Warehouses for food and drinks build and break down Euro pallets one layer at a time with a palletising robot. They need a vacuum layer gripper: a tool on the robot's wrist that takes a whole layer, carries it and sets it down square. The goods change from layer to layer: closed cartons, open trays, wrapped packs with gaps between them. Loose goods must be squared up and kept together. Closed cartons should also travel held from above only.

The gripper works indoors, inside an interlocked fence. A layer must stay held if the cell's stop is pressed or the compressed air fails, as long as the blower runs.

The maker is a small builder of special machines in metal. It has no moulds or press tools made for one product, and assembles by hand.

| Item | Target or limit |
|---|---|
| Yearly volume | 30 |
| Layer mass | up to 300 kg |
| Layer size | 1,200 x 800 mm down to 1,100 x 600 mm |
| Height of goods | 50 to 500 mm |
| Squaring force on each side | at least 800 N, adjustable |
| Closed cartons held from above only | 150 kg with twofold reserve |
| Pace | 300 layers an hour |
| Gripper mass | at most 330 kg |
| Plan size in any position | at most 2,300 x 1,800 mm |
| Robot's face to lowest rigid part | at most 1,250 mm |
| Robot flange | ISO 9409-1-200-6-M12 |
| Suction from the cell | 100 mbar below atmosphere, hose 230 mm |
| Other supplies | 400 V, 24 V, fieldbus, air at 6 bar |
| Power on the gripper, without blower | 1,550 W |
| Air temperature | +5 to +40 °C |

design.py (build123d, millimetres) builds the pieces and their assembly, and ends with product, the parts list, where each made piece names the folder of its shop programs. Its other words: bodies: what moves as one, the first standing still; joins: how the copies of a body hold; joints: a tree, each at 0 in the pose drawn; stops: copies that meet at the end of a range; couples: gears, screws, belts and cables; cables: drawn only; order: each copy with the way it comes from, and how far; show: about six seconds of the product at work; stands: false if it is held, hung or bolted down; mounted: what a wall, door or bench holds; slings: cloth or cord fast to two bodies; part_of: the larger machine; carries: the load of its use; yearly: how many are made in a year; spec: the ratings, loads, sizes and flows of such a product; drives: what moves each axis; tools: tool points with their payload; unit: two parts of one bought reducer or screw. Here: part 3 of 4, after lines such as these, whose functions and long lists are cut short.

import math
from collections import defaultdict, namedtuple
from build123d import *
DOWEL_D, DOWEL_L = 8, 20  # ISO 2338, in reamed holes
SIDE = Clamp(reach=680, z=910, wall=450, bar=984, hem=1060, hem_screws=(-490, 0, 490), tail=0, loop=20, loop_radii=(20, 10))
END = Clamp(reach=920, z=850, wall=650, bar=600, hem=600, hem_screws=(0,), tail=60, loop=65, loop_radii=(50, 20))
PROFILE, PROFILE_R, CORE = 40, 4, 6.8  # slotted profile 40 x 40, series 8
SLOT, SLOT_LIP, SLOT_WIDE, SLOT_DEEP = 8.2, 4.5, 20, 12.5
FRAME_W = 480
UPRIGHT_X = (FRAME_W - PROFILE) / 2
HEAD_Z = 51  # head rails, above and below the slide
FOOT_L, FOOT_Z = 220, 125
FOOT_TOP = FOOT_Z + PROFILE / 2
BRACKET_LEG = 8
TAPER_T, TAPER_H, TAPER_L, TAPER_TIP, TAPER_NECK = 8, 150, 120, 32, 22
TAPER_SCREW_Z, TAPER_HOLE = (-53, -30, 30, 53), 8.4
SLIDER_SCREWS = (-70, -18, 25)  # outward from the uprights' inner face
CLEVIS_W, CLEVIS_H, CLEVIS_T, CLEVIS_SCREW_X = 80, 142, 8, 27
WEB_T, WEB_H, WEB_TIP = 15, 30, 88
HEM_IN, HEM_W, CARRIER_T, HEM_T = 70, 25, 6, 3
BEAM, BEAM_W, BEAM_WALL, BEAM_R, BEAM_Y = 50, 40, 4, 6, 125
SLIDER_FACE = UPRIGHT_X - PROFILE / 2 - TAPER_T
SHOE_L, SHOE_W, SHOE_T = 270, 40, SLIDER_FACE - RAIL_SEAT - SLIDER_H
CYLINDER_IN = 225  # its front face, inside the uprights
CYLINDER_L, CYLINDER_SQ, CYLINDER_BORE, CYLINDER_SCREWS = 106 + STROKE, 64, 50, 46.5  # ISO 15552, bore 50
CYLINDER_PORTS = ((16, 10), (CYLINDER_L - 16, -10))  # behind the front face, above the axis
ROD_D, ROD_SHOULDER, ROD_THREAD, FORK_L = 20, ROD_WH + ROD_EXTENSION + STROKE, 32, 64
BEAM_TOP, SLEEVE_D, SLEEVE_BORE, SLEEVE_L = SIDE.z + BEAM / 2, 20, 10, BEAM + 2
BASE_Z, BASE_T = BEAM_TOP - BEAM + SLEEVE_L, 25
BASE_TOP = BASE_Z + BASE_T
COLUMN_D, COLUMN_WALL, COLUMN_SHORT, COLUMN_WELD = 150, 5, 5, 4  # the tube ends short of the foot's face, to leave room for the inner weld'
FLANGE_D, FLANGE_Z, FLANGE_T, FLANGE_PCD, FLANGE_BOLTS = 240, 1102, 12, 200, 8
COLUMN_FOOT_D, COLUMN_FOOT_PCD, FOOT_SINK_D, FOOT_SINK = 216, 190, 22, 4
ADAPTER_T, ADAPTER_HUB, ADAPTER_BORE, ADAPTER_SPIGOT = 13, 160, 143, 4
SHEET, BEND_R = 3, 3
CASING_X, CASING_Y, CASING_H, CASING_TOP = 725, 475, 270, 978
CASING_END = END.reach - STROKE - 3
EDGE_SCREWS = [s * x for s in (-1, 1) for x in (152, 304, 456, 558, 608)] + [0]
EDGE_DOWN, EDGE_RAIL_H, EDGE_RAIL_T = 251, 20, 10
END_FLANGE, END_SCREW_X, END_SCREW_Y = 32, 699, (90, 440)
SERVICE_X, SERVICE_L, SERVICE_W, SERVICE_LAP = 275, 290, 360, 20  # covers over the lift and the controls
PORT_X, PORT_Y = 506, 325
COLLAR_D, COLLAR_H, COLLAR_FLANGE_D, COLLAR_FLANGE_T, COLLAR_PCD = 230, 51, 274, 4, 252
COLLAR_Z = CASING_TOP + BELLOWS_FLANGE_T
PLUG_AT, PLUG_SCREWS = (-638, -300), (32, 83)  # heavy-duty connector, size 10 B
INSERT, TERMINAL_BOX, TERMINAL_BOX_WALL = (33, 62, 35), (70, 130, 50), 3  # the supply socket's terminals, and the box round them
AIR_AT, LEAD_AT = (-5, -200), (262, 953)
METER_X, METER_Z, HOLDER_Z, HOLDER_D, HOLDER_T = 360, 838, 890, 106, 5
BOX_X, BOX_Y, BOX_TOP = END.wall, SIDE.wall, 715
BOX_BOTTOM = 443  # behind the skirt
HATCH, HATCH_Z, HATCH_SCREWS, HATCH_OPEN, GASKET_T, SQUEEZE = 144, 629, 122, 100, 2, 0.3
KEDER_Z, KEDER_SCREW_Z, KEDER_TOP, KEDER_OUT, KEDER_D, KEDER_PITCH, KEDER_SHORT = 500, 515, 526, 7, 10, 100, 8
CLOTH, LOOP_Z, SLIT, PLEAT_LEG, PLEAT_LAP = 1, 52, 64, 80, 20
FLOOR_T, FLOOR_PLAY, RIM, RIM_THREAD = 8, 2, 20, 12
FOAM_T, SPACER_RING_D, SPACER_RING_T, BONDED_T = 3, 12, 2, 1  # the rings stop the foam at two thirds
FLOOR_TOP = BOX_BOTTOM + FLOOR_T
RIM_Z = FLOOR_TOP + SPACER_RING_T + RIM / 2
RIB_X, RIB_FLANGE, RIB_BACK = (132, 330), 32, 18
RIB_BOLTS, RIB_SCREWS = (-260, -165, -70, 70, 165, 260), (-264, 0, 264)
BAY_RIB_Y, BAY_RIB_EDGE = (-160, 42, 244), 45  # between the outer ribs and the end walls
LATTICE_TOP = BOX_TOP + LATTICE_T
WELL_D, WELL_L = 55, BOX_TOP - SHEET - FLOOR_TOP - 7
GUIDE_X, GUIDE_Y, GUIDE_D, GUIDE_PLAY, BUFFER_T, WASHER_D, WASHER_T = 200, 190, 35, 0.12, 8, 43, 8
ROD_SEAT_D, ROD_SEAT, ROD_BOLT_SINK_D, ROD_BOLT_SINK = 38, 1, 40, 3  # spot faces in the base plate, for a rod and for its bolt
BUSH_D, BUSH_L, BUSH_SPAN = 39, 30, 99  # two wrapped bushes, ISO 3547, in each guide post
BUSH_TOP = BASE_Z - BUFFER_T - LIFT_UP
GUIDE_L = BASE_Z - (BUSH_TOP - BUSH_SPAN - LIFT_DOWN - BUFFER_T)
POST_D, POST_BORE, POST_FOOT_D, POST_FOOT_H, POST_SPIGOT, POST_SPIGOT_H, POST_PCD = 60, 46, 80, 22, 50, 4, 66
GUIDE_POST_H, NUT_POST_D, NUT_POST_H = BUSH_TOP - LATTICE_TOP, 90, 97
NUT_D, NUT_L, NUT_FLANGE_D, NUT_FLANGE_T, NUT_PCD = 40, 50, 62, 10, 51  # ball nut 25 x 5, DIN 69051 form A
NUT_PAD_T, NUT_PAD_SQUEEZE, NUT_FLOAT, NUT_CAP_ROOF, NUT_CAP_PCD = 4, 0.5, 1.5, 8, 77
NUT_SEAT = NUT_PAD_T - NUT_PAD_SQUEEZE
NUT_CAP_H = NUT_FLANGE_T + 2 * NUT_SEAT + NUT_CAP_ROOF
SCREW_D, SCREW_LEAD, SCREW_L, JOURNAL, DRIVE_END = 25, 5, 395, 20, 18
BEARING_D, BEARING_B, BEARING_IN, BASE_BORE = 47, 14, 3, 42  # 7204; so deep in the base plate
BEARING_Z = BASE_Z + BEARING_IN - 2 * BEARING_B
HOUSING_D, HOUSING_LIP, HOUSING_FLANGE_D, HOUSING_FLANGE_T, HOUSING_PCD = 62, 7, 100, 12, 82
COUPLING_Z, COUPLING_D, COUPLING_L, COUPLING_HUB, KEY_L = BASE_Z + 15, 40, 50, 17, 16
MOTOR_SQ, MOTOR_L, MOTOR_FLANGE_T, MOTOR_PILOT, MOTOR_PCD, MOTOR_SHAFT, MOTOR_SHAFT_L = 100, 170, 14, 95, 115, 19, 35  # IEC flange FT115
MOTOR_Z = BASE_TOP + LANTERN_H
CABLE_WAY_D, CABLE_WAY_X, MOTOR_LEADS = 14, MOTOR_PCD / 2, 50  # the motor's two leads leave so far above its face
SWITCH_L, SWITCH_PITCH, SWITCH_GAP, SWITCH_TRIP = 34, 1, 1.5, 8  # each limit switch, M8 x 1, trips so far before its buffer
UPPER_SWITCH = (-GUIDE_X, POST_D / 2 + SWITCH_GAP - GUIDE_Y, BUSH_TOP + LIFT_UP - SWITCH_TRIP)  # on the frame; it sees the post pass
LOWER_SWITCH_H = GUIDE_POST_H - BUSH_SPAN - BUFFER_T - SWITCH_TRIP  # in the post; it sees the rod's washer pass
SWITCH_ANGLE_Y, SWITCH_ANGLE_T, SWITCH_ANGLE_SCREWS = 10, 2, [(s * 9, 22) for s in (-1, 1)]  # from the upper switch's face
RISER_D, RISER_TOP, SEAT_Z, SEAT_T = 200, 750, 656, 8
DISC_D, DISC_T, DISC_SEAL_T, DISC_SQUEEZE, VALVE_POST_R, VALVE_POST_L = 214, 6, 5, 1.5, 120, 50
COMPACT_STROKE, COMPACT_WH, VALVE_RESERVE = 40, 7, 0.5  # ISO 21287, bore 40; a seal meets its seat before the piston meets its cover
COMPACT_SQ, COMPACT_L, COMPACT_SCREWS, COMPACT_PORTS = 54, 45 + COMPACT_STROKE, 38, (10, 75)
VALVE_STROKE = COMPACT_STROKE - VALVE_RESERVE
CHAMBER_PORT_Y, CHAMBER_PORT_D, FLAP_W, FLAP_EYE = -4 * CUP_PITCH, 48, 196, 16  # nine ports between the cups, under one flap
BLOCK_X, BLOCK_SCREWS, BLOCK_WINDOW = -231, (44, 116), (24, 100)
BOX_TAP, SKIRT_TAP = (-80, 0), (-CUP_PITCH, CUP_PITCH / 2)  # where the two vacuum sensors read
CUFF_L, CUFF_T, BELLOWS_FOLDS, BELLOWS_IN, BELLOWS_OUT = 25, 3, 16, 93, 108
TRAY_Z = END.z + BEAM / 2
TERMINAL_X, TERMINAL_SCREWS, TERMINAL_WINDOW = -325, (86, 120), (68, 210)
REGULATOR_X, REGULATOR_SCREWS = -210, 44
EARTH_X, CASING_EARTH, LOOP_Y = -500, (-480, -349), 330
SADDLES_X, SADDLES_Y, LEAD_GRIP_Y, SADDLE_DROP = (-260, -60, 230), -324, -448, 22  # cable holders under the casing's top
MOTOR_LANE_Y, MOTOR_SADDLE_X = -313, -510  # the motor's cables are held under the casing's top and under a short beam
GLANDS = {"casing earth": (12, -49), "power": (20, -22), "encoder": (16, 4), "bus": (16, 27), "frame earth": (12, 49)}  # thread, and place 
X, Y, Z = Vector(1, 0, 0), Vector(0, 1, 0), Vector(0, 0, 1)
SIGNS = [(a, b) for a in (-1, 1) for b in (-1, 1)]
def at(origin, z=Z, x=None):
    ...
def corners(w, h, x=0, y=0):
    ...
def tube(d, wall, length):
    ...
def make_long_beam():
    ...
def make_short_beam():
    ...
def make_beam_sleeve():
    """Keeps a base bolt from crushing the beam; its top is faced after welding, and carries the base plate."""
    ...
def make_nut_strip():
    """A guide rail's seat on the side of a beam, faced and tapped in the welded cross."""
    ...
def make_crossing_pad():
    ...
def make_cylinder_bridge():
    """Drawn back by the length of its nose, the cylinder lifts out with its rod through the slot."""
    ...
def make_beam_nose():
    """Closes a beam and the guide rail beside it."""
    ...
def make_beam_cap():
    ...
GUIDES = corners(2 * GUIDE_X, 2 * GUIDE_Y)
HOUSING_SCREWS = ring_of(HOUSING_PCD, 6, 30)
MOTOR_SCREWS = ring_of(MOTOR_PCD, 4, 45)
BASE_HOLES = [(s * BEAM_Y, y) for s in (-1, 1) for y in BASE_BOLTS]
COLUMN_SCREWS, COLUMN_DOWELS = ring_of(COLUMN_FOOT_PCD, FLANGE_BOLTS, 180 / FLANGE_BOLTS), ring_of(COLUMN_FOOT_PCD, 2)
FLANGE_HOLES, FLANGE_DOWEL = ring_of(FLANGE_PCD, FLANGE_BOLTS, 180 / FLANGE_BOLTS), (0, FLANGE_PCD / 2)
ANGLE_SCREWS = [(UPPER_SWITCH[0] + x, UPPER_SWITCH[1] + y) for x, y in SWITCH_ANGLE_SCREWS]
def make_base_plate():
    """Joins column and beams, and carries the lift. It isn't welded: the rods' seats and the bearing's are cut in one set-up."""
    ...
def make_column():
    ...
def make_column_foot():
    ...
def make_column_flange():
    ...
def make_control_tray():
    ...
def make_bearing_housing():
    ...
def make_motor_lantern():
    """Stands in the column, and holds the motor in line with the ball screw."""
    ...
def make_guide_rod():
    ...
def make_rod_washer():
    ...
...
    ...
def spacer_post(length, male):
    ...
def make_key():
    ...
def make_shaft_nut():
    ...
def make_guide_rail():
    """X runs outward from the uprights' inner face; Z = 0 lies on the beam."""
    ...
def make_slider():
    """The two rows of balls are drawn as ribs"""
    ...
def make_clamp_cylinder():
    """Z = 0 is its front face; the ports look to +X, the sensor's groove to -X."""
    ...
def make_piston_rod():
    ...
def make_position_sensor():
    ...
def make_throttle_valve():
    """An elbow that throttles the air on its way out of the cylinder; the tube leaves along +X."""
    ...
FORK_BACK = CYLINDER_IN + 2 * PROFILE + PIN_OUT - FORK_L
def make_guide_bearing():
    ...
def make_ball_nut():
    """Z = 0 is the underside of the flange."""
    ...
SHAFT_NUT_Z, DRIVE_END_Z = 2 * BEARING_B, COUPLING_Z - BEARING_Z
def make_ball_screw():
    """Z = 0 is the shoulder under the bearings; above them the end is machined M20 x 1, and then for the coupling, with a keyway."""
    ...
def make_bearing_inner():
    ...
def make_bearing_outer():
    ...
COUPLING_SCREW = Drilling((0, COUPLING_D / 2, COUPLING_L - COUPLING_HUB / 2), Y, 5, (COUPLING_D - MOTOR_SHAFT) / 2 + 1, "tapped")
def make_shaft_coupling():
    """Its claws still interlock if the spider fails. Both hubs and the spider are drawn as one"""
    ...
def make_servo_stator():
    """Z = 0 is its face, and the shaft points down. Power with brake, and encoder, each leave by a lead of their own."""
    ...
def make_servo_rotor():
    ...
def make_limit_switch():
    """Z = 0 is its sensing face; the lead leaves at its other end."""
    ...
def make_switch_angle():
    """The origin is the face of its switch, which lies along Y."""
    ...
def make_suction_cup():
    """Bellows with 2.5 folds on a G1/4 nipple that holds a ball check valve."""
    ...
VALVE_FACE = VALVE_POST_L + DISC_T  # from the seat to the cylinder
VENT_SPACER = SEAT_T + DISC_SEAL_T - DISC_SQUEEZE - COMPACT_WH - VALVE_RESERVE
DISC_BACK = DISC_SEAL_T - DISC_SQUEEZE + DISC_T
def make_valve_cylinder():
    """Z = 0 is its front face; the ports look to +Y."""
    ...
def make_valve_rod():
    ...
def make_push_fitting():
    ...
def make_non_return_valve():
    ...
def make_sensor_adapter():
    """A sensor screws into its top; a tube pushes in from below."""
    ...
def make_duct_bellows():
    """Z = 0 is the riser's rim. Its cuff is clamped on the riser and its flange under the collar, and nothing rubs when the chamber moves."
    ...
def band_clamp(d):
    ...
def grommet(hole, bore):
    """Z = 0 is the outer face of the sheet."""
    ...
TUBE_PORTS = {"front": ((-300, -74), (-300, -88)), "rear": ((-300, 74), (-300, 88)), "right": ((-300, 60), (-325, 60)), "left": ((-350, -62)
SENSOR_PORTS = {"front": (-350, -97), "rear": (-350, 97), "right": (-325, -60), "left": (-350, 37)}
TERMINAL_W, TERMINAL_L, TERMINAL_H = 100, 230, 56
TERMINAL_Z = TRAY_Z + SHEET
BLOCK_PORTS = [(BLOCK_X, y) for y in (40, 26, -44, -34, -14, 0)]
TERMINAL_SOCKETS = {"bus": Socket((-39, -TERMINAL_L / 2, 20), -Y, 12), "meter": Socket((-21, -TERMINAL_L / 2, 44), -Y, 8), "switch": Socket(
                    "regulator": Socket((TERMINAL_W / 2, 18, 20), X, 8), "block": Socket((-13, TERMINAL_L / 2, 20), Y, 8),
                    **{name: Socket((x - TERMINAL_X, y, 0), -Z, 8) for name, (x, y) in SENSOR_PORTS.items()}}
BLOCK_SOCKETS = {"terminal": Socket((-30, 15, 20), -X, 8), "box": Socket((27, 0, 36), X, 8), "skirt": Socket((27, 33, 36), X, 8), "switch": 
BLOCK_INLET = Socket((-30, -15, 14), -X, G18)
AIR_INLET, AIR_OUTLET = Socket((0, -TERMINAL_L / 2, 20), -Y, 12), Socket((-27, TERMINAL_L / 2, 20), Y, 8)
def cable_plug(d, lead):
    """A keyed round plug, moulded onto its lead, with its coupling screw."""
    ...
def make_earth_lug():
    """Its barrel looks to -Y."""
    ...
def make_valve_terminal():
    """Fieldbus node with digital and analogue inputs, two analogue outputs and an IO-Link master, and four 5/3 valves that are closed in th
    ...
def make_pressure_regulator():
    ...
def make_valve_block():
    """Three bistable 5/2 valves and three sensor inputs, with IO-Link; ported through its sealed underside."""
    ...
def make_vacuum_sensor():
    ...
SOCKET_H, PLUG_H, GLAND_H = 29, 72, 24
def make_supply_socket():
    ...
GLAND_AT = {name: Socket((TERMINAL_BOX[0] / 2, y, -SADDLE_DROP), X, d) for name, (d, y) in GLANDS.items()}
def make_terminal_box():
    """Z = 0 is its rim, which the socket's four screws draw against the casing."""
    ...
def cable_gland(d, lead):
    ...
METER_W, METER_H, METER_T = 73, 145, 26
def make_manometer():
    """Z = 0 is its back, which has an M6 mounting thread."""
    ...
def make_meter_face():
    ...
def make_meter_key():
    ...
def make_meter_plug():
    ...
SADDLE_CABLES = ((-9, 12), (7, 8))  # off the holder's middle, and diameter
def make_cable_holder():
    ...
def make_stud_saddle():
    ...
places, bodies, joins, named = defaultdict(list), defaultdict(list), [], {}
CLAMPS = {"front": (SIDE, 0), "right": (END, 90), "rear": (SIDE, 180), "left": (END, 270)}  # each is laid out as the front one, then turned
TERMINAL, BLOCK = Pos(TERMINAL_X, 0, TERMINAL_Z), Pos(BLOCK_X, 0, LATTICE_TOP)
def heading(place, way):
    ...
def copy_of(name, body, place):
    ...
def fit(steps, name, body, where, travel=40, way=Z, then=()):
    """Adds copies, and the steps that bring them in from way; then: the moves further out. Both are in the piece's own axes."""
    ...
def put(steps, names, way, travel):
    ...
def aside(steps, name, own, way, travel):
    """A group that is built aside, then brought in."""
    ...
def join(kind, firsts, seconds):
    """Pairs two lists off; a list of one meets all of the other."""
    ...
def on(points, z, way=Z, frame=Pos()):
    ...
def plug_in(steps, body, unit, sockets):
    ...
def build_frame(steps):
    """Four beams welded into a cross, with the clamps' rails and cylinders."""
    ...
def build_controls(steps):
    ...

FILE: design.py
def build_column(steps):
    """The welded column is screwed on the base plate, which takes the lift's bearings and the upper limit switch."""
    own, weldment, switch = [], [], []
    plate = fit(own, "Base plate", "frame", [Pos(0, 0, BASE_Z)])
    join("press", fit(own, "Dowel", "frame", on(COLUMN_DOWELS, BASE_TOP - DOWEL_L / 2), 20), plate)
    rings = fit(weldment, "Column foot", "frame", [Pos(0, 0, BASE_TOP)])
    column = fit(weldment, "Column", "frame", [Pos(0, 0, BASE_TOP + COLUMN_SHORT)])
    rings += fit(weldment, "Column flange", "frame", [Pos(0, 0, FLANGE_Z)])
    join("weld", column, rings)  # MAG fillets, all round, inside and outside; the seat of the adapter's spigot is bored after welding
    join("press", fit(weldment, "Dowel", "frame", on([FLANGE_DOWEL], FLANGE_Z), 20), rings[1:])
    aside(own, "column weldment", weldment, Z, 40)
    fit(own, "Washer M10", "frame", on(COLUMN_SCREWS, BASE_Z + FOOT_SINK, -Z))
    fit(own, "Cap screw M10x35", "frame", on(COLUMN_SCREWS, BASE_Z + FOOT_SINK - 2, -Z))
    for k in (1, 0):
        seat = Pos(0, 0, BEARING_Z + k * BEARING_B)
        put(own, [copy_of("Bearing outer", "frame", seat), copy_of("Bearing inner", "screw", seat)], -Z, 40)
    fit(own, "Bearing housing", "frame", [Pos(0, 0, BASE_Z)], 40, -Z)
    fit(own, "Cap screw M8x30", "frame", on(HOUSING_SCREWS, BASE_Z - HOUSING_FLANGE_T, -Z))
    fit(own, "Switch angle", "frame", [Pos(UPPER_SWITCH)], 40, -Z)
    fit(own, "Button screw M5x12", "frame", on(ANGLE_SCREWS, BASE_Z - SWITCH_ANGLE_T, -Z))
    face = at(UPPER_SWITCH, Y, X)
    fit(switch, "Limit switch", "frame", [face])
    fit(switch, "Switch nut", "frame", [face * Pos(0, 0, SWITCH_ANGLE_Y - 3)], 30, -Z)
    aside(own, "upper switch", switch, -Y, 30)
    fit(own, "Switch nut", "frame", [face * Pos(0, 0, SWITCH_ANGLE_Y + SWITCH_ANGLE_T)], 30)
    aside(steps, "column", own, Z, 220)
    fit(steps, "Washer M8", "frame", on(BASE_HOLES, BASE_TOP))
    fit(steps, "Cap screw M8x90", "frame", on(BASE_HOLES, BASE_TOP + 1.6), 100)
    fit(steps, "Lock nut M8", "frame", on(BASE_HOLES, BEAM_TOP - BEAM, -Z), 20)


def build_motor(steps):
    """The motor drives the ball screw directly, so its brake and its encoder act on the screw; it is lowered into the column."""
    own, face = [], Pos(0, 0, MOTOR_Z)
    fit(steps, "Shaft nut", "screw", [Pos(0, 0, BEARING_Z + SHAFT_NUT_Z)], 200)
    fit(steps, "Key", "screw", [Pos(DRIVE_END / 2 - 0.5, 0, COUPLING_Z + 0.5)], 200)
    fit(steps, "Motor lantern", "frame", [Pos(0, 0, BASE_TOP)], 200)
    put(own, [copy_of("Servo stator", "frame", face), copy_of("Servo rotor", "screw", face)], Z, 40)
    fit(own, "Key", "screw", [Pos(MOTOR_SHAFT / 2 - 0.5, 0, MOTOR_Z - MOTOR_SHAFT_L + 0.5)], 10, X)
    fit(own, "Shaft coupling", "screw", [Pos(0, 0, COUPLING_Z)], 40, -Z)
    fit(own, "Set screw", "screw", [at((0, MOTOR_SHAFT / 2 + 10, COUPLING_Z + COUPLING_SCREW.at[2]), Y)], 15)
    aside(steps, "motor", own, Z, 200)
    fit(steps, "Cap screw M8x90", "frame", on(MOTOR_SCREWS, MOTOR_Z + MOTOR_FLANGE_T), 250)


def valve_cylinder(steps, name, face, rod):
    named[name] = [copy_of("Valve cylinder", "chamber", face), copy_of("Valve rod", name + " disc", rod)]
    put(steps, named[name], Z, 40)
    fit(steps, "Push fitting", "chamber", [face * at((0, COMPACT_SQ / 2, -back), Y) for back in COMPACT_PORTS])


def build_valve(steps, name, seat, disc_piece, seal_piece):
    """A poppet valve: seat is the middle of its seat, with Z pointing into the seat and Y toward the box's middle."""
    own, body, face = [], name + " disc", seat * Pos(0, 0, -VALVE_FACE)
    valve_cylinder(own, name, face, face)
    fit(own, "Valve spider", "chamber", [face], 70)
    fit(own, "Countersunk screw M6x16", "chamber", on(CYLINDER_HOLES, DISC_T, frame=face), 70)
    disc = fit(own, disc_piece, body, [seat * Pos(0, 0, -DISC_BACK)])
    seal = fit(own, seal_piece, body, [seat * Pos(0, 0, DISC_T - DISC_BACK)])
    join("glue", seal, disc)
    named[name + " seal"] = seal[0]
    fit(own, "Bonded seal M8", body, [seat * Pos(0, 0, DISC_T - DISC_BACK)])
    fit(own, "Button screw M8x20", body, [seat * Pos(0, 0, DISC_T + BONDED_T - DISC_BACK)])
    fit(steps, "Valve post", "chamber", on(VALVE_POSTS, 0, -Z, seat))
    steps += [{"group": name + " valve", "steps": own}, {"put": [f"@{name} valve"], "path": [heading(seat, move) for move in (Z * -100, Y * 20, Z * -190)]}]
    fit(steps, "Button screw M6x16", "chamber", on(VALVE_POSTS, 0, -Z, face))


def build_vent(steps, face):
    """The cylinder is screwed under the seat, and the disc comes down through the riser."""
    own, poppet, body, under = [], [], "vent disc", SEAT_T + DISC_SEAL_T - DISC_SQUEEZE
    valve_cylinder(own, "vent", face, face * Pos(0, 0, VALVE_RESERVE - VALVE_STROKE))
    aside(steps, "vent cylinder", own, -Z, 230)
    fit(steps, "Countersunk screw M6x20", "chamber", on(CYLINDER_HOLES, SEAT_T, frame=face), 120)
    fit(steps, "Rod spacer", body, [face * Pos(0, 0, under - VENT_SPACER)], 120)
    disc = fit(poppet, "Vent disc", body, [face * Pos(0, 0, under)])
    seal = fit(poppet, "Vent seal", body, [face * Pos(0, 0, under - DISC_SEAL_T)], 20, -Z)
    join("glue", seal, disc)
    named["vent seal"] = seal[0]
    aside(steps, "vent poppet", poppet, Z, 120)
    fit(steps, "Bonded seal M8", body, [face * Pos(0, 0, under + DISC_T)], 120)
    fit(steps, "Button screw M8x20", body, [face * Pos(0, 0, under + DISC_T + BONDED_T)], 120)


def build_lattice(steps):
    """The lattice plate with its five posts; each guide post has its rod in it."""
    plate = fit(steps, "Lattice plate", "chamber", [Pos(0, 0, BOX_TOP)])
    for k, p in enumerate(GUIDES, 1):
        guide, low = [], BASE_Z - GUIDE_L
        post = fit(guide, "Guide post", "chamber", on([p], LATTICE_TOP))
        join("press", fit(guide, "Guide bearing", "chamber", on([p], BUSH_TOP - BUSH_L)) + fit(guide, "Guide bearing", "chamber", on([p], BUSH_TOP - BUSH_SPAN), 90, -Z), post)
        rod = fit(guide, "Guide rod", "frame", on([p], BASE_Z), 370)
        join("press", fit(guide, "Lift buffer", "frame", on([p], low), 20, -Z) + fit(guide, "Lift buffer", "frame", on([p], BASE_Z - BUFFER_T), 20), rod)
        fit(guide, "Rod washer", "frame", on([p], low, -Z))
        fit(guide, "Countersunk screw M10x30", "frame", on([p], low - WASHER_T, -Z))
        aside(steps, f"guide {k}", guide, Z, 230)
    named["nut post"] = fit(steps, "Nut post", "chamber", [Pos(0, 0, LATTICE_TOP)])
    fit(steps, "Countersunk screw M6x25", "chamber", on([(x + a, y + b) for x, y in POSTS for a, b in POST_SCREWS], BOX_TOP, -Z))
    face = at((-GUIDE_X - POST_BORE / 2, -GUIDE_Y, LATTICE_TOP + LOWER_SWITCH_H), -X)
    fit(steps, "Limit switch", "chamber", [face])
    fit(steps, "Switch nut", "chamber", [face * Pos(0, 0, (POST_D - POST_BORE) / 2)])
    return plate


def build_screw(steps):
    """Two pins in the post keep the floating nut from turning."""
    top = LATTICE_TOP + NUT_POST_H
    join("press", fit(steps, "Nut pin", "chamber", on(NUT_PINS, top - NUT_PIN_IN)), named["nut post"])
    fit(steps, "Nut pad", "chamber", [Pos(0, 0, top - NUT_PAD_SQUEEZE / 2)])
    put(steps, [copy_of("Ball nut", "chamber", Pos(0, 0, top + NUT_SEAT)), copy_of("Ball screw", "screw", Pos(0, 0, BEARING_Z))], Z, 330)
    fit(steps, "Nut pad", "chamber", [Pos(0, 0, top + NUT_SEAT + NUT_FLANGE_T - NUT_PAD_SQUEEZE / 2)], 150)
    fit(steps, "Nut cap", "chamber", [Pos(0, 0, top)], 150)
    fit(steps, "Cap screw M6x40", "chamber", on(NUT_CAP_SCREWS, top + NUT_CAP_H), 150)

def build_chamber(steps):
    """The vacuum box with valves, suction plate and the moving half of the lift; it is run up into the frame from below."""
    own, ports = [], [Pos(*MAIN_PORT, 0) * Rot(0, 0, 180), Pos(*VENT_PORT, 0)]
    walls = {name: Rot(0, 0, angle) * Pos(0, -clamp.wall, 0) for name, (clamp, angle) in CLAMPS.items()}
    keder_nuts = lambda name: [walls[name] * at((x, SHEET, KEDER_SCREW_Z), Y) for x in keder_screws(run_of(CLAMPS[name][0]))]
    shell = fit(own, "Box shell", "chamber", [Pos(0, 0, BOX_TOP)])
    hatches = [Rot(0, 0, a) * at((0, -BOX_Y, HATCH_Z), -Y, X) for a in (0, 180)]
    hatch_nuts = [p for hatch in hatches for p in on(HATCH_HOLES, -SHEET, -Z, hatch)]
    join("press", fit(own, "Closed clinch nut", "chamber", hatch_nuts + keder_nuts("front") + keder_nuts("rear"), 15), shell)  # clinched, like all these nuts
    box_ends = []
    for s, name in ((-1, "left"), (1, "right")):
        panel = []
        box_ends += fit(panel, "Box end", "chamber", [at((s * INNER_X, 0, BOX_BOTTOM), X * s, Y * s)])
        join("press", fit(panel, "Closed clinch nut", "chamber", keder_nuts(name), 15), box_ends[-1:])
        aside(own, name + " box end", panel, X * s, 40)
    join("weld", box_ends, shell)  # TIG, airtight
    wells = fit(own, "Well", "chamber", on(POSTS, BOX_TOP - SHEET - WELL_L), 60, -Z)
    join("weld", wells, shell)
    join("weld", fit(own, "Well bottom", "chamber", on(POSTS, BOX_TOP - 2 * SHEET - WELL_L), 30, -Z), wells)
    risers = fit(own, "Riser", "chamber", [port * Pos(0, 0, SEAT_Z + SEAT_T) for port in ports], 80)
    join("weld", risers, shell)
    join("weld", [fit(own, kind, "chamber", [port * Pos(0, 0, SEAT_Z)], 250, -Z)[0] for kind, port in zip(("Valve seat", "Vent seat"), ports)], risers)
    rib_places = [Rot(0, 0, a) * Pos(x, 0, FLOOR_TOP) for a in (0, 180) for x in RIB_X]
    ribs = fit(own, "Box rib", "chamber", rib_places, 290, -Z)
    join("weld", ribs, shell)
    for a, end, rib in zip((0, 180), box_ends[::-1], ribs[1::2]):
        bay = fit(own, "Bay rib", "chamber", [Rot(0, 0, a) * at((INNER_X - BAY_L / 2, y + SHEET / 2, BOX_TOP - SHEET - BAY_H / 2), -Y, X) for y in BAY_RIB_Y], 290, -Y)
        for other in (shell, [end], [rib]):
            join("weld", bay, other)
    for kind, size, names in (("Long rim", "Side", ("front", "rear")), ("Short rim", "End", ("right", "left"))):  # rims and ribs are welded on one flat table
        rims = fit(own, kind, "chamber", [walls[n] * Pos(0, SHEET + RIM / 2, RIM_Z - RIM / 2) for n in names], 40, -Z)
        join("weld", rims, shell if size == "Side" else box_ends[::-1])  # along its upper edge and its ends, airtight
    for place, rib in zip(rib_places, ribs):
        join("press", fit(own, "Clinch nut M6", "chamber", on([(0, y) for y in RIB_SCREWS], SHEET, frame=place), 10, then=[X * -26, Z * -40]), [rib])

    lattice = []
    join("glue", build_lattice(lattice), shell)  # bedded in sealant round each hole of the lid
    aside(own, "lattice", lattice, Z, 250)
    fit(own, "Bonded seal M8", "chamber", on(LATTICE_BOLTS, LATTICE_TOP))
    fit(own, "Cap screw M8x30", "chamber", on(LATTICE_BOLTS, LATTICE_TOP + BONDED_T))
    fit(own, "Lock nut M8", "chamber", [rib * at((0, y, RIB_H - SHEET), -Z, X) for rib in rib_places for y in RIB_BOLTS], 20, then=[X * -26, Z * 290])
    block = []
    fit(block, "Valve block", "chamber", [BLOCK])
    plug_in(block, "chamber", BLOCK, BLOCK_SOCKETS)
    fit(block, "Non-return valve", "chamber", [BLOCK * at(BLOCK_INLET.at, BLOCK_INLET.out)])
    aside(own, "valve block", block, Z, 60)
    fit(own, "Cap screw M5x25", "chamber", on(corners(*BLOCK_SCREWS, BLOCK_X), LATTICE_TOP + 14))
    fit(own, "Sensor adapter", "chamber", [Pos(*SKIRT_TAP, LATTICE_TOP)])
    fit(own, "Vacuum sensor", "chamber", [Pos(*BOX_TAP, LATTICE_TOP), Pos(*SKIRT_TAP, LATTICE_TOP + 14)])
    build_valve(own, "suction", ports[0] * Pos(0, 0, SEAT_Z), "Valve disc", "Disc seal")
    build_vent(own, ports[1] * Pos(0, 0, SEAT_Z))
    named["risers"], named["bands"] = risers, fit(own, "Cuff clamp", "chamber", [port * Pos(0, 0, RISER_TOP - 19) * Rot(0, 0, 45) for port in ports], 40)

    floor = []
    fit(floor, "Suction plate", "chamber", [Pos(0, 0, BOX_BOTTOM)])
    fit(floor, "Suction cup", "chamber", on(CUPS, BOX_BOTTOM), 20, -Z)
    fit(floor, "Push fitting", "chamber", [Pos(*SKIRT_TAP, FLOOR_TOP)])
    build_valve(floor, "chamber", Pos(0, CHAMBER_PORT_Y, FLOOR_TOP) * Rot(0, 180, 0), "Chamber flap", "Flap seal")
    fit(floor, "Plate gasket", "chamber", [Pos(0, 0, FLOOR_TOP)], 20)
    fit(floor, "Spacer ring", "chamber", on(RIM_SCREWS, FLOOR_TOP), 20)
    aside(own, "suction plate", floor, -Z, 200)
    fit(own, "Cap screw M6x20", "chamber", on(RIM_SCREWS, BOX_BOTTOM, -Z), 100)
    fit(own, "Bonded seal M6", "chamber", on(FIELD_SCREWS, BOX_BOTTOM, -Z), 100)
    fit(own, "Cap screw M6x16", "chamber", on(FIELD_SCREWS, BOX_BOTTOM - BONDED_T, -Z), 100)
    fit(own, "Cover gasket", "chamber", hatches)
    fit(own, "Inspection cover", "chamber", [hatch * Pos(0, 0, GASKET_T - SQUEEZE) for hatch in hatches])
    fit(own, "Button screw M5x12", "chamber", [p for hatch in hatches for p in on(HATCH_HOLES, GASKET_T - SQUEEZE + SHEET, frame=hatch)])
    build_screw(own)
    aside(steps, "chamber", own, -Z, 300)
    fit(steps, "Washer M16", "frame", on(GUIDES, BASE_TOP - ROD_BOLT_SINK))
    fit(steps, "Rod bolt", "frame", on(GUIDES, BASE_TOP - ROD_BOLT_SINK + 3), 60)
    return walls


def build_casing(steps):
    turns, under = [Rot(0, 0, 0), Rot(0, 0, 180)], CASING_TOP - SHEET
    fit(steps, "Short casing post", "frame", [p for turn in turns for p in on(CASING_POSTS[:2], BEAM_TOP, frame=turn)])
    fit(steps, "Long casing post", "frame", [p for turn in turns for p in on(CASING_POSTS[2:], TRAY_Z, frame=turn)])
    for name, turn in zip(("Front", "Rear"), turns):
        own = []
        half = fit(own, name + " casing", "frame", [turn * Pos(0, 0, CASING_TOP)])
        join("press", fit(own, "Clinch nut M6", "frame", on(COLLAR_SCREWS, under, -Z, turn * Pos(*VENT_PORT, 0))), half)
        join("press", fit(own, "Clinch nut M5", "frame", on(SERVICE_SCREWS, under, -Z, turn)), half)
        rail = turn * at((0, SHEET - CASING_Y, CASING_TOP - EDGE_DOWN), Y, X)
        fit(own, "Edge rail", "frame", [rail])
        fit(own, "Edge screw", "frame", [rail * at((x, 0, -SHEET), -Z) for x in EDGE_SCREWS])
        if name == "Front":
            join("press", fit(own, "Clinch stud", "frame", on([CASING_EARTH, (MOTOR_SADDLE_X, MOTOR_LANE_Y)], CASING_TOP)), half)
            fit(own, "Stud saddle", "frame", [Pos(MOTOR_SADDLE_X, MOTOR_LANE_Y, under)], 40, -Z)
            box, glands = Pos(*PLUG_AT, under), []
            fit(glands, "Terminal box", "frame", [box])
            for gland in GLAND_AT.values():
                fit(glands, f"Cable gland M{gland.d}", "frame", [box * at(gland.at, gland.out, Z)])
            aside(own, "terminal box", glands, -Z, 40)
            put(own, [copy_of("Supply socket", "frame", Pos(*PLUG_AT, CASING_TOP)), copy_of("Supply plug", "frame", Pos(*PLUG_AT, CASING_TOP + SOCKET_H))], Z, 40)
            fit(own, "Button screw M4x16", "frame", on(corners(*PLUG_SCREWS, *PLUG_AT), CASING_TOP + 5), 130)
            fit(own, "Earth lug", "frame", [at((*CASING_EARTH, under), -Z, Y)])  # on a spot that is masked from the coat
            fit(own, "Lock nut M6", "frame", on([CASING_EARTH], under - 1, -Z))
            join("snap", fit(own, "Air grommet", "frame", on([AIR_AT], CASING_TOP)) + fit(own, "Lead grommet", "frame", [at((LEAD_AT[0], -CASING_Y, LEAD_AT[1]), -Y)]), half)
            saddles = [Pos(x, SADDLES_Y, under) * Rot(0, 0, 180) for x in SADDLES_X] + [Pos(LEAD_AT[0] + SADDLE_CABLES[1][0], LEAD_GRIP_Y, under) * Rot(0, 0, 90)]
            join("glue", fit(own, "Cable holder", "frame", saddles, 40, -Z), half)
            holder = at((METER_X, -CASING_Y, HOLDER_Z), -Y, X)
            meter = holder * Pos(0, METER_Z - HOLDER_Z, HOLDER_T + SHEET)
            fit(own, "Meter pad", "frame", [holder])
            fit(own, "Meter holder", "frame", [holder * Pos(0, 0, HOLDER_T)])
            unit = [copy_of("Manometer", "frame", meter), copy_of("Meter face", "frame", meter * Pos(0, 12, METER_T - 1.5)),
                    copy_of("Meter plug", "frame", meter * at((0, METER_H / 2, METER_T / 2), Y))]
            put(own, unit + [copy_of("Meter key", "frame", meter * Pos(x, y, METER_T - 0.5)) for y in (-7, -22) for x in (-14.5, 0, 14.5)], -Y, 40)
            fit(own, "Button screw M6x20", "frame", [holder * at((0, 0, -SHEET), -Z)])
        aside(steps, name.lower() + " casing", own, heading(turn, -Y), 800)
    fit(steps, "Button screw M6x12", "frame", [p for turn in turns for p in on(CASING_POSTS, CASING_TOP, frame=turn)])
    for name in ("right", "left"):
        own, end = [], Rot(0, 0, CLAMPS[name][1]) * Pos(0, -CASING_END, CASING_TOP)
        panel = fit(own, "Casing end", "frame", [end])
        join("press", fit(own, "Clinch nut M6", "frame", on([(s * y, CASING_END - END_SCREW_X) for s in (-1, 1) for y in END_SCREW_Y], -2 * SHEET, -Z, end)), panel)
        aside(steps, name + " casing end", own, heading(end, -Y), 340)
        fit(steps, "Button screw M4x12", "frame", [end * at((s * EDGE_RAIL_Y, 0, -EDGE_DOWN), -Y) for s in (-1, 1)])
    fit(steps, "Button screw M6x12", "frame", [p for turn in turns for p in on(CASING_END_SCREWS, CASING_TOP, frame=turn)])
    covers = on([(-SERVICE_X, 0), (SERVICE_X, 0)], CASING_TOP)
    fit(steps, "Service cover", "frame", covers, 60)
    fit(steps, "Button screw M5x10", "frame", [p for cover in covers for p in on(SERVICE_HOLES, SHEET, frame=cover)], 20)
    named["bellows"] = fit(steps, "Duct bellows", "chamber", on([MAIN_PORT, VENT_PORT], RISER_TOP), 270)
    join("press", named["bellows"], named["risers"])  # stretched on, and held by the band, which is tightened with the chamber lowered
    join("clamp", named["bands"], named["bellows"])
    for name, port in (("Hose", MAIN_PORT), ("Vent", VENT_PORT)):
        own, top = [], Pos(*port, COLLAR_Z)
        flange = fit(own, name + " flange", "frame", [top])
        join("weld", fit(own, name + " collar", "frame", [top * Pos(0, 0, COLLAR_FLANGE_T)]), flange)  # TIG
        aside(steps, name.lower() + " collar", own, Z, 20)
        fit(steps, "Button screw M6x16", "frame", on(COLLAR_SCREWS, COLLAR_FLANGE_T, frame=top), 80)


def build_clamp(steps, name):
    """Each leg is screwed to its own slider first. The rails and the bar follow and take their width from the legs, so the two guides aren't strained."""
    clamp, turn, body = CLAMPS[name][0], Rot(0, 0, CLAMPS[name][1]), name + " clamp"
    size, half, sides = "Side" if clamp is SIDE else "End", PROFILE / 2, (-1, 1)
    spot = lambda x, out, z: Vector(x, -clamp.reach - out, z)
    bar_out = PROFILE - FOOT_L
    # Each profile: piece, the end where it starts, its direction and its length
    members = {"foot rail": ("Foot rail", spot(-FOOT_RAIL_L / 2, half, FOOT_Z), X, FOOT_RAIL_L)}
    members |= {("foot", s): ("Foot", spot(s * UPRIGHT_X, bar_out, FOOT_Z), -Y, FOOT_L) for s in sides}
    members |= {("upright", s): (size + " upright", spot(s * UPRIGHT_X, half, FOOT_TOP), Z, upright_length(clamp)) for s in sides}
    members |= {("head", s): ("Head rail", spot(-FRAME_W / 2, PROFILE + half, clamp.z + s * HEAD_Z), X, FRAME_W) for s in sides}
    members["bar"] = (size + " bar", spot(-clamp.bar / 2, bar_out - half, FOOT_Z), X, clamp.bar)
    # Each angle bracket: its corner, then each leg's direction and the profile that this leg lies on
    brackets = []
    for s in sides:
        brackets += [(spot(s * UPRIGHT_X, PROFILE, clamp.z + up * (HEAD_Z + half)), Z * up, ("upright", s), -Y, ("head", up)) for up in sides]
        brackets += [(spot(s * UPRIGHT_X, 0, FOOT_TOP), Z, ("upright", s), Y, ("foot", s)),
                     (spot(s * (UPRIGHT_X - half), half, FOOT_TOP), Z, ("upright", s), X * -s, "foot rail"),
                     (spot(s * (UPRIGHT_X - half), bar_out, FOOT_Z), -Y, ("foot", s), X * -s, "bar")]
    # Each slot nut: its profile, where it lies, and the way out of the slot
    legs = [(owner, corner + leg * half, other) for corner, a, first, b, second in brackets for owner, leg, other in ((first, a, b), (second, b, a))]
    tapers = [(("upright", s), spot(s * (UPRIGHT_X - half), half, clamp.z + z), X * -s) for s in sides for z in TAPER_SCREW_Z]
    clevis = [(("head", up), spot(s * CLEVIS_SCREW_X, 2 * PROFILE, clamp.z + up * HEAD_Z), -Y) for s in sides for up in sides]
    hems = [(("foot", s), spot(s * UPRIGHT_X, -HEM_IN, FOOT_TOP), Z) for s in sides]
    capped = [(("upright", s), 1) for s in sides] + [("bar", 0), ("bar", 1)] + [(("foot", s), 1) for s in sides]
    capped += [(("head", s), end) for s in sides for end in (0, 1) if clamp is END]

    def member(outer, key, way):
        """A profile gets its slot nuts and caps on the bench, and is then brought in."""
        (piece, start, along, length), own = members[key], []
        across = X if along != X else Y
        bar = fit(own, piece, body, [turn * at(start, along, across)])
        for kind, nuts in (("Slot nut M6", hems), ("Slot nut M8", legs + tapers + clevis)):
            fit(own, kind, body, [turn * at(p, out, along) for owner, p, out in nuts if owner == key], length, X)
        for end in [end for owner, end in capped if owner == key]:
            join("press", fit(own, "Profile cap", body, [turn * at(start + along * (length * end), along * (2 * end - 1), across)], 20), bar)  # its peg has barbs
        aside(outer, bar[0].lower(), own, heading(turn, way), 50)
        return bar[0]

    sliders = [turn * at(spot(s * SLIDER_FACE, 0, clamp.z), X * s, -Y) for s in sides]
    join("press", fit(steps, "Dowel", body, [p for slider in sliders for p in on(TAPER_DOWELS, -SHOE_T, frame=slider)], 30), named[name + " shoes"])
    plates = fit(steps, "Tapered plate", body, sliders)
    join("press", fit(steps, "Slot tenon", body, [slider * Pos(*p, TAPER_T) for slider in sliders for p in TENONS], 20), plates)
    fit(steps, "Button screw M8x20", body, [slider * Pos(u, 0, TAPER_T) for slider in sliders for u in SLIDER_SCREWS[:2]])
    fit(steps, "Countersunk screw M8x20", body, [slider * Pos(SLIDER_SCREWS[2], 0, TAPER_T) for slider in sliders])
    fork = turn * at(spot(0, FORK_BACK - CYLINDER_IN, clamp.z), -Y, X)
    fit(steps, "Rod nut", body, [fork * Pos(0, 0, -8)], 50)
    fit(steps, "Rod clevis", body, [fork], 50)
    for s, side in zip(sides, ("first", "second")):
        leg = []
        member(leg, ("upright", s), Z)
        member(leg, ("foot", s), -Z)
        fit(leg, "Cap screw M8x55", body, [turn * at(spot(s * UPRIGHT_X, half, FOOT_Z - half + SLOT_DEEP), -Z)], 70)
        aside(steps, f"{name} {side} leg", leg, heading(turn, X * s), 40)
    fit(steps, "Button screw M8x20", body, [turn * at(p + out * TAPER_T, out, Z * (p.Z - clamp.z)) for owner, p, out in tapers], 26, then=[X * 150])
    for key in ("foot rail", ("head", -1), ("head", 1)):
        member(steps, key, -Y)
    named[name + " bar"] = member(steps, "bar", -Z)
    seats = [turn * at(corner, b, a) for corner, a, first, b, second in brackets]
    angles = fit(steps, "Angle bracket", body, seats, 20, (X + Z).normalized())
    fit(steps, "Button screw M8x20", body, [seat * at(leg * half + out * BRACKET_LEG, out, leg) for seat in seats for leg, out in ((X, Z), (Z, X))], 45, then=[Y * 70])
    join("snap", fit(steps, "Bracket cover", body, seats, 20, (X + Z).normalized()), angles)
    plate, pad = [], turn * at(spot(0, 2 * PROFILE, clamp.z), -Y, X)
    join("weld", fit(plate, "Clevis plate", body, [pad]), fit(plate, "Clevis web", body, [pad * at((-WEB_T / 2, 0, CLEVIS_T), X, Y)], 30, Y))  # MAG fillets
    aside(steps, name + " clevis", plate, heading(turn, -Y), 60)
    pin = fork * at((0, 0, FORK_L), X, Y)
    fit(steps, "Clevis pin", body, [pin], 50)
    join("snap", fit(steps, "Pin clip", body, [pin * Pos(0, 0, -17.53) * Rot(0, 0, -90)], 30, -X), [f"Clevis pin-{len(places['Clevis pin'])}"])
    fit(steps, "Button screw M8x20", body, [turn * at(p + out * CLEVIS_T, out) for owner, p, out in clevis], 60)
    named[name + " hem"] = turn * Pos(spot(0, -HEM_IN, FOOT_TOP))
    fit(steps, size + " hem carrier", body, [named[name + " hem"]], 20)


def build_skirt(steps, walls):
    """The skirt is welded on the bench, and is one spare part. Its rails are slid on its keders and screwed to the box, and its hems are led round the bars."""
    own, sizes = [], {name: "Side" if clamp is SIDE else "End" for name, (clamp, angle) in CLAMPS.items()}
    for name, size in sizes.items():
        wall = walls[name] * Pos(0, 0, KEDER_Z)
        named[name + " curtain"], = fit(own, size + " curtain", "chamber", [wall], 40, -Y)
        named[name + " keder"], = fit(own, size + " keder", "chamber", [wall], 40)
        join("weld", [named[name + " keder"]], [named[name + " curtain"]])  # high-frequency welds, like the pleats'
    for a, b in SIGNS:
        corner = at((a * (BOX_X + KEDER_OUT), b * (BOX_Y + KEDER_OUT), KEDER_Z), (a, b, 0), (-b, a, 0))
        pleat = fit(own, "Corner pleat", "chamber", [corner], 100, -Y)  # it folds with both its curtains, and is not stiff on the chamber
        join("weld", pleat, [named["left curtain" if a < 0 else "right curtain"], named["front curtain" if b < 0 else "rear curtain"]])
    steps += [{"group": "skirt", "steps": own}, {"put": ["@skirt"], "in_place": "threaded"}]
    for name, size in sizes.items():
        clamp, body, hem = CLAMPS[name][0], name + " clamp", named[name + " hem"]
        steps.append({"put": [copy_of(size + " keder rail", "chamber", walls[name] * Pos(0, 0, KEDER_Z))], "along": named[name + " keder"]})
        fit(steps, "Button screw M5x12", "chamber", [walls[name] * Pos(0, 0, KEDER_Z) * at(h.at, h.out) for h in keder_holes(clamp)])
        fit(steps, size + " hem strip", body, [hem * Pos(0, 0, CARRIER_T + CLOTH)], 20)
        holes = [hem * Pos(h.at[0], 0, CARRIER_T + CLOTH + HEM_T) for h in hem_holes(clamp, 0, False)]
        fit(steps, "Button screw M6x20", body, holes[:2])
        fit(steps, "Button screw M6x10", body, holes[2:])


def build_top(steps):
    seat, hose = FLANGE_Z + FLANGE_T, Pos(*MAIN_PORT, COLLAR_Z + COLLAR_FLANGE_T + 5)
    fit(steps, "Robot adapter", "frame", [Pos(0, 0, seat)], 100)
    fit(steps, "Flange bolt", "frame", [at((*p, seat + ADAPTER_T), Z, (*p, 0)) for p in FLANGE_HOLES], 45, then=[X * 60])
    fit(steps, "Lock nut M10", "frame", [at((*p, FLANGE_Z), -Z, (*p, 0)) for p in FLANGE_HOLES], 25, then=[X * 200, Z * -200])
    band = fit(steps, "Hose clamp", "frame", [hose * Pos(0, 0, 8)], 60)
    unit = [copy_of("Suction hose", "frame", hose), copy_of("Hose sleeve", "frame", hose)]
    put(steps, unit, Z, 80)
    join("clamp", unit[:1], band)
    join("press", unit[:1], ["Hose collar-1"])  # stretched on, and held by the band


order = []
build_frame(order)
build_controls(order)
build_column(order)
box_walls = build_chamber(order)
build_motor(order)
build_casing(order)
for clamp_name in CLAMPS:
    build_clamp(order, clamp_name)
build_skirt(order, box_walls)
build_top(order)


def copies(name, piece):
    return [place * piece for place in places[name]]


# ---------------------------------------------------------------- tubes and cables
def route(body, d, *points):
    """Straight runs between the points, joined by bends of a little over three diameters."""
    points = [Vector(p) for p in points]
    ways = [(b - a).normalized() for a, b in zip(points, points[1:])]
    stations = [(points[0], ways[0])]
    for corner, before, after in zip(points[1:], ways, ways[1:]):
        lead = 3.3 * d * math.tan(math.radians(before.get_angle(after)) / 2)
        stations += [(corner - before * lead, before), (corner + after * lead, after)]
    stations.append((points[-1], ways[-1]))
    kept = [s for s, following in zip(stations, stations[1:]) if (following[0] - s[0]).length > 2] + stations[-1:]
    return [[body, [round(v, 1) for v in p], [round(v, 3) for v in way]] for p, way in kept]


def cable(d, finish, *parts):
    return {"d": d, "finish": finish, "through": [station for body, *points in parts for station in route(body, d, *points)]}


def clamp_lines():
    """Two air tubes and a sensor lead from each clamp cylinder to the underside of the valve terminal."""
    lines, side, lane = [], CYLINDER_SQ / 2 + 14, END.z - 5
    for name, (clamp, angle) in CLAMPS.items():
        spot = lambda x, back, z: tuple((Rot(0, 0, angle) * Pos(x, CYLINDER_IN + back - clamp.reach, clamp.z + z)).position)
        starts = [spot(side, back + 14, z) for back, z in CYLINDER_PORTS] + [spot(-CYLINDER_SQ / 2 - 5, CYLINDER_L - 33, 0)]
        for k, ((x, y, z), (port_x, port_y)) in enumerate(zip(starts, (*TUBE_PORTS[name], SENSOR_PORTS[name]))):
            low = lane - 13 * (k == 2 or (name, k) == ("right", 1))
            if clamp is SIDE:
                between = [(x, port_y, z), (x, port_y, low)]
            elif name == "right":
                between = [(365, y, z), (305, port_y, low)] if k else [(520, y, z), (440, port_y, z), (370, port_y, z), (305, port_y, lane)]
            else:
                low = (END.z, z, END.z - 12)[k]
                between = ([(-540, y, z), (-460, port_y, low)], [], [(-410, y, z), (-385, y, low)])[k]
            points = [(x, y, z), *between, (port_x, port_y, low), (port_x, port_y, TERMINAL_Z + 5)]
            lines.append(cable(8 if k < 2 else 4.5, "blue plastic" if k < 2 else "black rubber", ("frame", *points)))
    return lines


def valve_lines():
    """Two air tubes from the valve block to each valve's cylinder, through the windows of the box's ribs; and one from under the suction plate to the skirt's sensor."""
    lines, nipple = [], COMPACT_SQ / 2 + 8
    ports = [(-PORT_X, PORT_Y - nipple, SEAT_Z - VALVE_FACE - back) for back in COMPACT_PORTS] + [(PORT_X, nipple - PORT_Y, SEAT_Z - back) for back in COMPACT_PORTS]
    ports += [(0, CHAMBER_PORT_Y + nipple, FLOOR_TOP + VALVE_FACE + back) for back in COMPACT_PORTS]
    for k, ((x, y), (end_x, end_y, end_z)) in enumerate(zip(BLOCK_PORTS, ports)):
        z = (575, 555, 610, 595, *[port[2] for port in ports[4:]])[k]
        points = [(x, y, LATTICE_TOP + 5), (x, y, z)] + ([(x + 40, y, z), (-60, -55, z), (end_x, -55, z)] if k > 3 else [(end_x, y, z)])
        drop = [(end_x, math.copysign(130, end_y), z), (end_x, math.copysign(225, end_y), end_z)] if abs(z - end_z) > 1 else []
        lines.append(cable(6, "blue plastic", ("chamber", *points, *drop, (end_x, end_y, end_z))))
    return lines + [cable(6, "blue plastic", ("chamber", (*SKIRT_TAP, LATTICE_TOP - 3), (*SKIRT_TAP, FLOOR_TOP + 8)))]


def leaving(unit, socket, *lengths):
    """Points straight out from a socket."""
    return [tuple(unit.position + Vector(socket.at) + socket.out * length) for length in lengths]


def supply_lines():
    """From the terminal box to the servo, the valve terminal and the two earth studs; the air supply; and the leads of terminal and block."""
    (x, y), over, held, slung = PLUG_AT, CASING_TOP - 17, BEAM_TOP - BEAM - SADDLE_DROP, CASING_TOP - SHEET - SADDLE_DROP
    gland = {name: [(x + INSERT[0] / 2, y + off, slung), (x + 70, y + off, slung)] for name, (d, off) in GLANDS.items()}
    earth = {name: [(x, y + math.copysign(INSERT[1] / 2, off), slung), (x, y + off, slung)] for name, (d, off) in GLANDS.items()}  # on the insert's two ends
    (power_y, encoder_y), (air_y, meter_y) = [MOTOR_LANE_Y + off for off, d in SADDLE_CABLES], [SADDLES_Y - off for off, d in SADDLE_CABLES]
    lead_y, lead_z, sockets = -CASING_Y - HOLDER_T - SHEET - METER_T / 2, METER_Z + METER_H / 2 + 30, TERMINAL_SOCKETS
    bus_y, earth_y, lane, motor_z = gland["bus"][0][1], gland["frame earth"][0][1], BASE_Z - 42, MOTOR_Z + MOTOR_LEADS
    bus, air, meter, switch = [leaving(TERMINAL, socket, length, 0) for socket, length in ((sockets["bus"], -bus_y - TERMINAL_L / 2), (AIR_INLET, 50), (sockets["meter"], 35), (sockets["switch"], 40))]
    gap, upper_y, lower_x = REGULATOR_X - 25 - TERMINAL_X - TERMINAL_W / 2, UPPER_SWITCH[1] + SWITCH_L, -GUIDE_X - POST_BORE / 2 - SWITCH_L
    upper_z, lower_z, down = UPPER_SWITCH[2], LATTICE_TOP + LOWER_SWITCH_H, (MOTOR_SADDLE_X + 35, MOTOR_SADDLE_X + 135)
    lines = [
        cable(12, "black rubber", ("frame", (x, y, CASING_TOP + SOCKET_H + PLUG_H + GLAND_H), (x, y, 1140), (x + 3, y + 8, 1175))),
        cable(12, "orange rubber", ("frame", gland["power"][0], (down[0], power_y, slung), (down[1], power_y, held), (80, power_y, held), (80, -240, held),
                                    (80, -175, lane), (80, -130, lane), (CABLE_WAY_X, -60, lane), (CABLE_WAY_X, 0, lane), (CABLE_WAY_X, 0, motor_z))),
        cable(8, "green rubber", ("frame", *gland["encoder"], (MOTOR_SADDLE_X - 20, encoder_y, slung), (down[0], encoder_y, slung), (down[1], encoder_y, held), (-CABLE_WAY_X, encoder_y, held),
                                  (-CABLE_WAY_X, -240, held), (-CABLE_WAY_X, -175, lane), (-CABLE_WAY_X, 0, lane), (-CABLE_WAY_X, 0, motor_z))),
        cable(9, "grey rubber", ("frame", gland["bus"][0], (x + 110, bus_y, slung), (x + 200, bus_y, bus[0][2]), *bus)),
        cable(4, "#9bb829 plastic", ("frame", *earth["frame earth"], (EARTH_X, earth_y, slung), (EARTH_X, -215, slung), (EARTH_X, -215, TRAY_Z + 25), (EARTH_X, -180, TRAY_Z + 3), (EARTH_X, -BEAM_Y - 12, TRAY_Z + 3))),
        cable(4, "#9bb829 plastic", ("frame", *earth["casing earth"], gland["casing earth"][1], (CASING_EARTH[0] - 45, CASING_EARTH[1], CASING_TOP - SHEET - 3), (CASING_EARTH[0] - 12, CASING_EARTH[1], CASING_TOP - SHEET - 3))),
        cable(12, "light grey plastic", ("frame", (-168, AIR_AT[1], 1177), (AIR_AT[0] + 13, AIR_AT[1], over), (70, AIR_AT[1], over), (70, air_y, slung), (air[0][0], air_y, slung), (air[0][0], -245, slung), *air)),
        cable(4.5, "black rubber", ("frame", (METER_X, lead_y, lead_z), (METER_X, lead_y, lead_z + 26), (LEAD_AT[0] + 45, lead_y, lead_z + 26), (LEAD_AT[0], lead_y - 4, LEAD_AT[1]),
                                    (LEAD_AT[0], meter_y, slung), (meter[0][0], meter_y, slung), (meter[0][0], -200, slung), *meter)),
        cable(4.5, "black rubber", ("frame", (-GUIDE_X, upper_y, upper_z), (-GUIDE_X, upper_y + 18, upper_z), (-255, upper_y + 18, upper_z), (-255, switch[0][1], upper_z), *switch)),
        cable(4.5, "black rubber", ("chamber", (lower_x, -GUIDE_Y, lower_z), (lower_x - 20, -GUIDE_Y, lower_z), (lower_x - 20, -140, lower_z), *leaving(BLOCK, BLOCK_SOCKETS["switch"], 45, 0))),
        cable(4.5, "black rubber", ("chamber", (BOX_TAP[0] - 24, BOX_TAP[1], LATTICE_TOP + 36), *leaving(BLOCK, BLOCK_SOCKETS["box"], 0))),
        cable(4.5, "black rubber", ("chamber", *[(SKIRT_TAP[0] - out, SKIRT_TAP[1], LATTICE_TOP + 50) for out in (24, 45)], *leaving(BLOCK, BLOCK_SOCKETS["skirt"], 35, 0))),
        cable(4.5, "black rubber", ("frame", *leaving(TERMINAL, sockets["regulator"], 0, gap))),
        *[cable(8, "blue plastic", ("frame", *leaving(TERMINAL * Pos(0, -off, 0), sockets["regulator"], 0, gap))) for off in (18, 36)],
    ]
    for d, finish, outlet, inlet, out in ((8, "blue plastic", AIR_OUTLET, BLOCK_INLET, 20), (4.5, "grey rubber", sockets["block"], BLOCK_SOCKETS["terminal"], 0)):  # rolling loops down to the chamber
        top, (end,) = leaving(TERMINAL, outlet, 0, LOOP_Y - TERMINAL_L / 2), leaving(BLOCK, inlet, out)
        lines.append(cable(d, finish, ("frame", *top), ("chamber", (top[0][0], LOOP_Y, end[2]), (top[0][0], *end[1:]), end)))
    return lines


if __name__ == "__main__":
    assembly = Compound(children=[
        *copies("Long beam", make_long_beam()),  # Long beam
        *copies("Crossing pad", make_crossing_pad()),  # Crossing pad
        *copies("Short beam", make_short_beam()),  # Short beam
        *copies("Beam sleeve", make_beam_sleeve()),  # Beam sleeve
        *copies("Cylinder bridge", make_cylinder_bridge()),  # Cylinder bridge
        *copies("Nut strip", make_nut_strip()),  # Nut strip
        *copies("Weld stud", make_weld_stud()),  # Weld stud
        *copies("Beam nose", make_beam_nose()),  # Beam nose
        *copies("Guide rail", make_guide_rail()),  # Guide rail
        *copies("Slider", make_slider()),  # Slider
        *copies("Slider shoe", make_slider_shoe()),  # Slider shoe
        *copies("Clamp cylinder", make_clamp_cylinder()),  # Clamp cylinder
        *copies("Piston rod", make_piston_rod()),  # Piston rod
        *copies("Throttle valve", make_throttle_valve()),  # Throttle valve
        *copies("Position sensor", make_position_sensor()),  # Position sensor
        *copies("Beam cap", make_beam_cap()),  # Beam cap
        *copies("Cable holder", make_cable_holder()),  # Cable holder
        *copies("Stud saddle", make_stud_saddle()),  # Stud saddle
        *copies("Control tray", make_control_tray()),  # Control tray
        *copies("Valve terminal", make_valve_terminal()),  # Valve terminal
        *copies("Cable plug M8", cable_plug(8, 4.5)),  # Cable plug M8
        *copies("Cable plug M12", cable_plug(12, 9)),  # Cable plug M12
        *copies("Earth lug", make_earth_lug()),  # Earth lug
        *copies("Pressure regulator", make_pressure_regulator()),  # Pressure regulator
        *copies("Base plate", make_base_plate()),  # Base plate
        *copies("Column", make_column()),  # Column
        *copies("Column foot", make_column_foot()),  # Column foot
        *copies("Column flange", make_column_flange()),  # Column flange
        *copies("Dowel", dowel(DOWEL_D, DOWEL_L)),  # Dowel

        *copies("Bearing outer", make_bearing_outer()),  # Bearing outer
        *copies("Bearing inner", make_bearing_inner()),  # Bearing inner
        *copies("Bearing housing", make_bearing_housing()),  # Bearing housing
        *copies("Motor lantern", make_motor_lantern()),  # Motor lantern
        *copies("Servo stator", make_servo_stator()),  # Servo stator
        *copies("Servo rotor", make_servo_rotor()),  # Servo rotor
        *copies("Key", make_key()),  # Key
        *copies("Shaft coupling", make_shaft_coupling()),  # Shaft coupling
        *copies("Set screw", set_screw(5, 10)),  # Set screw
        *copies("Washer M6", tube(12, 2.8, 1.6)),  # Washer M6
        *copies("Washer M8", tube(16, 3.8, 1.6)),  # Washer M8
        *copies("Washer M10", tube(20, 4.75, 2)),  # Washer M10
        *copies("Washer M16", tube(30, 6.5, 3)),  # Washer M16
        *copies("Rod bolt", hexagon_bolt(16, 50, 24, 10)),  # Rod bolt
        *copies("Switch angle", make_switch_angle()),  # Switch angle
        *copies("Limit switch", make_limit_switch()),  # Limit switch
        *copies("Switch nut", nut(8, 13, 3)),  # Switch nut
        *copies("Lock nut M6", nut(6, 10, 5.2, 1.8)),  # Lock nut M6
        *copies("Lock nut M8", nut(8, 13, 6.8, 2.4)),  # Lock nut M8
        *copies("Box shell", make_box_shell()),  # Box shell
        *copies("Closed clinch nut", make_closed_clinch_nut()),  # Closed clinch nut
        *copies("Box end", make_box_end()),  # Box end
        *copies("Well", make_well()),  # Well
        *copies("Well bottom", make_well_bottom()),  # Well bottom
        *copies("Riser", make_riser()),  # Riser
        *copies("Valve seat", make_valve_seat()),  # Valve seat
        *copies("Vent seat", make_vent_seat()),  # Vent seat
        *copies("Box rib", make_box_rib()),  # Box rib
        *copies("Bay rib", make_bay_rib()),  # Bay rib
        *copies("Long rim", make_long_rim()),  # Long rim
        *copies("Side keder rail", make_side_keder_rail()),  # Side keder rail
        *copies("Short rim", make_short_rim()),  # Short rim
        *copies("End keder rail", make_end_keder_rail()),  # End keder rail
        *copies("Lattice plate", make_lattice_plate()),  # Lattice plate
        *copies("Guide post", make_guide_post()),  # Guide post
        *copies("Nut post", make_nut_post()),  # Nut post
        *copies("Nut pin", dowel(NUT_PIN_D, NUT_PIN_L)),  # Nut pin
        *copies("Nut pad", make_nut_pad()),  # Nut pad
        *copies("Nut cap", make_nut_cap()),  # Nut cap
        *copies("Valve block", make_valve_block()),  # Valve block
        *copies("Non-return valve", make_non_return_valve()),  # Non-return valve
        *copies("Sensor adapter", make_sensor_adapter()),  # Sensor adapter
        *copies("Vacuum sensor", make_vacuum_sensor()),  # Vacuum sensor
        *copies("Valve cylinder", make_valve_cylinder()),  # Valve cylinder
        *copies("Valve rod", make_valve_rod()),  # Valve rod
        *copies("Push fitting", make_push_fitting()),  # Push fitting
        *copies("Valve spider", make_valve_spider()),  # Valve spider
        *copies("Valve disc", make_valve_disc()),  # Valve disc
        *copies("Disc seal", make_disc_seal()),  # Disc seal
        *copies("Vent disc", make_vent_disc()),  # Vent disc
        *copies("Vent seal", make_vent_seal()),  # Vent seal
        *copies("Rod spacer", tube(12, 1.8, VENT_SPACER)),  # Rod spacer
        *copies("Chamber flap", make_chamber_flap()),  # Chamber flap
        *copies("Flap seal", make_flap_seal()),  # Flap seal
        *copies("Valve post", spacer_post(VALVE_POST_L, male=True)),  # Valve post
        *copies("Duct bellows", make_duct_bellows()),  # Duct bellows
        *copies("Cuff clamp", band_clamp(RISER_D + 2 * CUFF_T)),  # Cuff clamp
        *copies("Suction plate", make_suction_plate()),  # Suction plate
        *copies("Suction cup", make_suction_cup()),  # Suction cup
        *copies("Plate gasket", make_plate_gasket()),  # Plate gasket
        *copies("Spacer ring", tube(SPACER_RING_D, 2.8, SPACER_RING_T)),  # Spacer ring
        *copies("Bonded seal M6", tube(11, 2.15, BONDED_T)),  # Bonded seal M6
        *copies("Bonded seal M8", tube(14, 2.65, BONDED_T)),  # Bonded seal M8
        *copies("Cover gasket", make_cover_gasket()),  # Cover gasket
        *copies("Inspection cover", make_inspection_cover()),  # Inspection cover
        *copies("Guide rod", make_guide_rod()),  # Guide rod
        *copies("Guide bearing", make_guide_bearing()),  # Guide bearing
        *copies("Lift buffer", make_lift_buffer()),  # Lift buffer
        *copies("Rod washer", make_rod_washer()),  # Rod washer
        *copies("Ball nut", make_ball_nut()),  # Ball nut
        *copies("Ball screw", make_ball_screw()),  # Ball screw
        *copies("Shaft nut", make_shaft_nut()),  # Shaft nut
        *copies("Short casing post", spacer_post(CASING_TOP - SHEET - BEAM_TOP, male=False)),  # Short casing post
        *copies("Long casing post", spacer_post(CASING_TOP - SHEET - TRAY_Z, male=False)),  # Long casing post
        *copies("Front casing", make_front_casing()),  # Front casing
        *copies("Edge rail", make_edge_rail()),  # Edge rail
        *copies("Edge screw", button_screw(8, 12)),  # Edge screw
        *copies("Clinch stud", make_clinch_stud()),  # Clinch stud
        *copies("Air grommet", grommet(GROMMET_HOLE, 28)),  # Air grommet
        *copies("Lead grommet", grommet(LEAD_HOLE, 5)),  # Lead grommet
        *copies("Meter pad", make_meter_pad()),  # Meter pad
        *copies("Meter holder", make_meter_holder()),  # Meter holder
        *copies("Manometer", make_manometer()),  # Manometer
        *copies("Meter face", make_meter_face()),  # Meter face
        *copies("Meter plug", make_meter_plug()),  # Meter plug
        *copies("Meter key", make_meter_key()),  # Meter key
        *copies("Rear casing", make_rear_casing()),  # Rear casing
        *copies("Casing end", make_casing_end()),  # Casing end
        *copies("Service cover", make_service_cover()),  # Service cover
        *copies("Hose flange", make_collar_flange()),  # Hose flange
        *copies("Hose collar", make_collar()),  # Hose collar
        *copies("Vent flange", make_collar_flange()),  # Vent flange
        *copies("Vent collar", make_collar()),  # Vent collar
        *copies("Terminal box", make_terminal_box()),  # Terminal box
        *copies("Cable gland M12", cable_gland(12, 4)),  # Cable gland M12
        *copies("Cable gland M16", cable_gland(16, 9)),  # Cable gland M16
        *copies("Cable gland M20", cable_gland(20, 12)),  # Cable gland M20
        *copies("Supply socket", make_supply_socket()),  # Supply socket
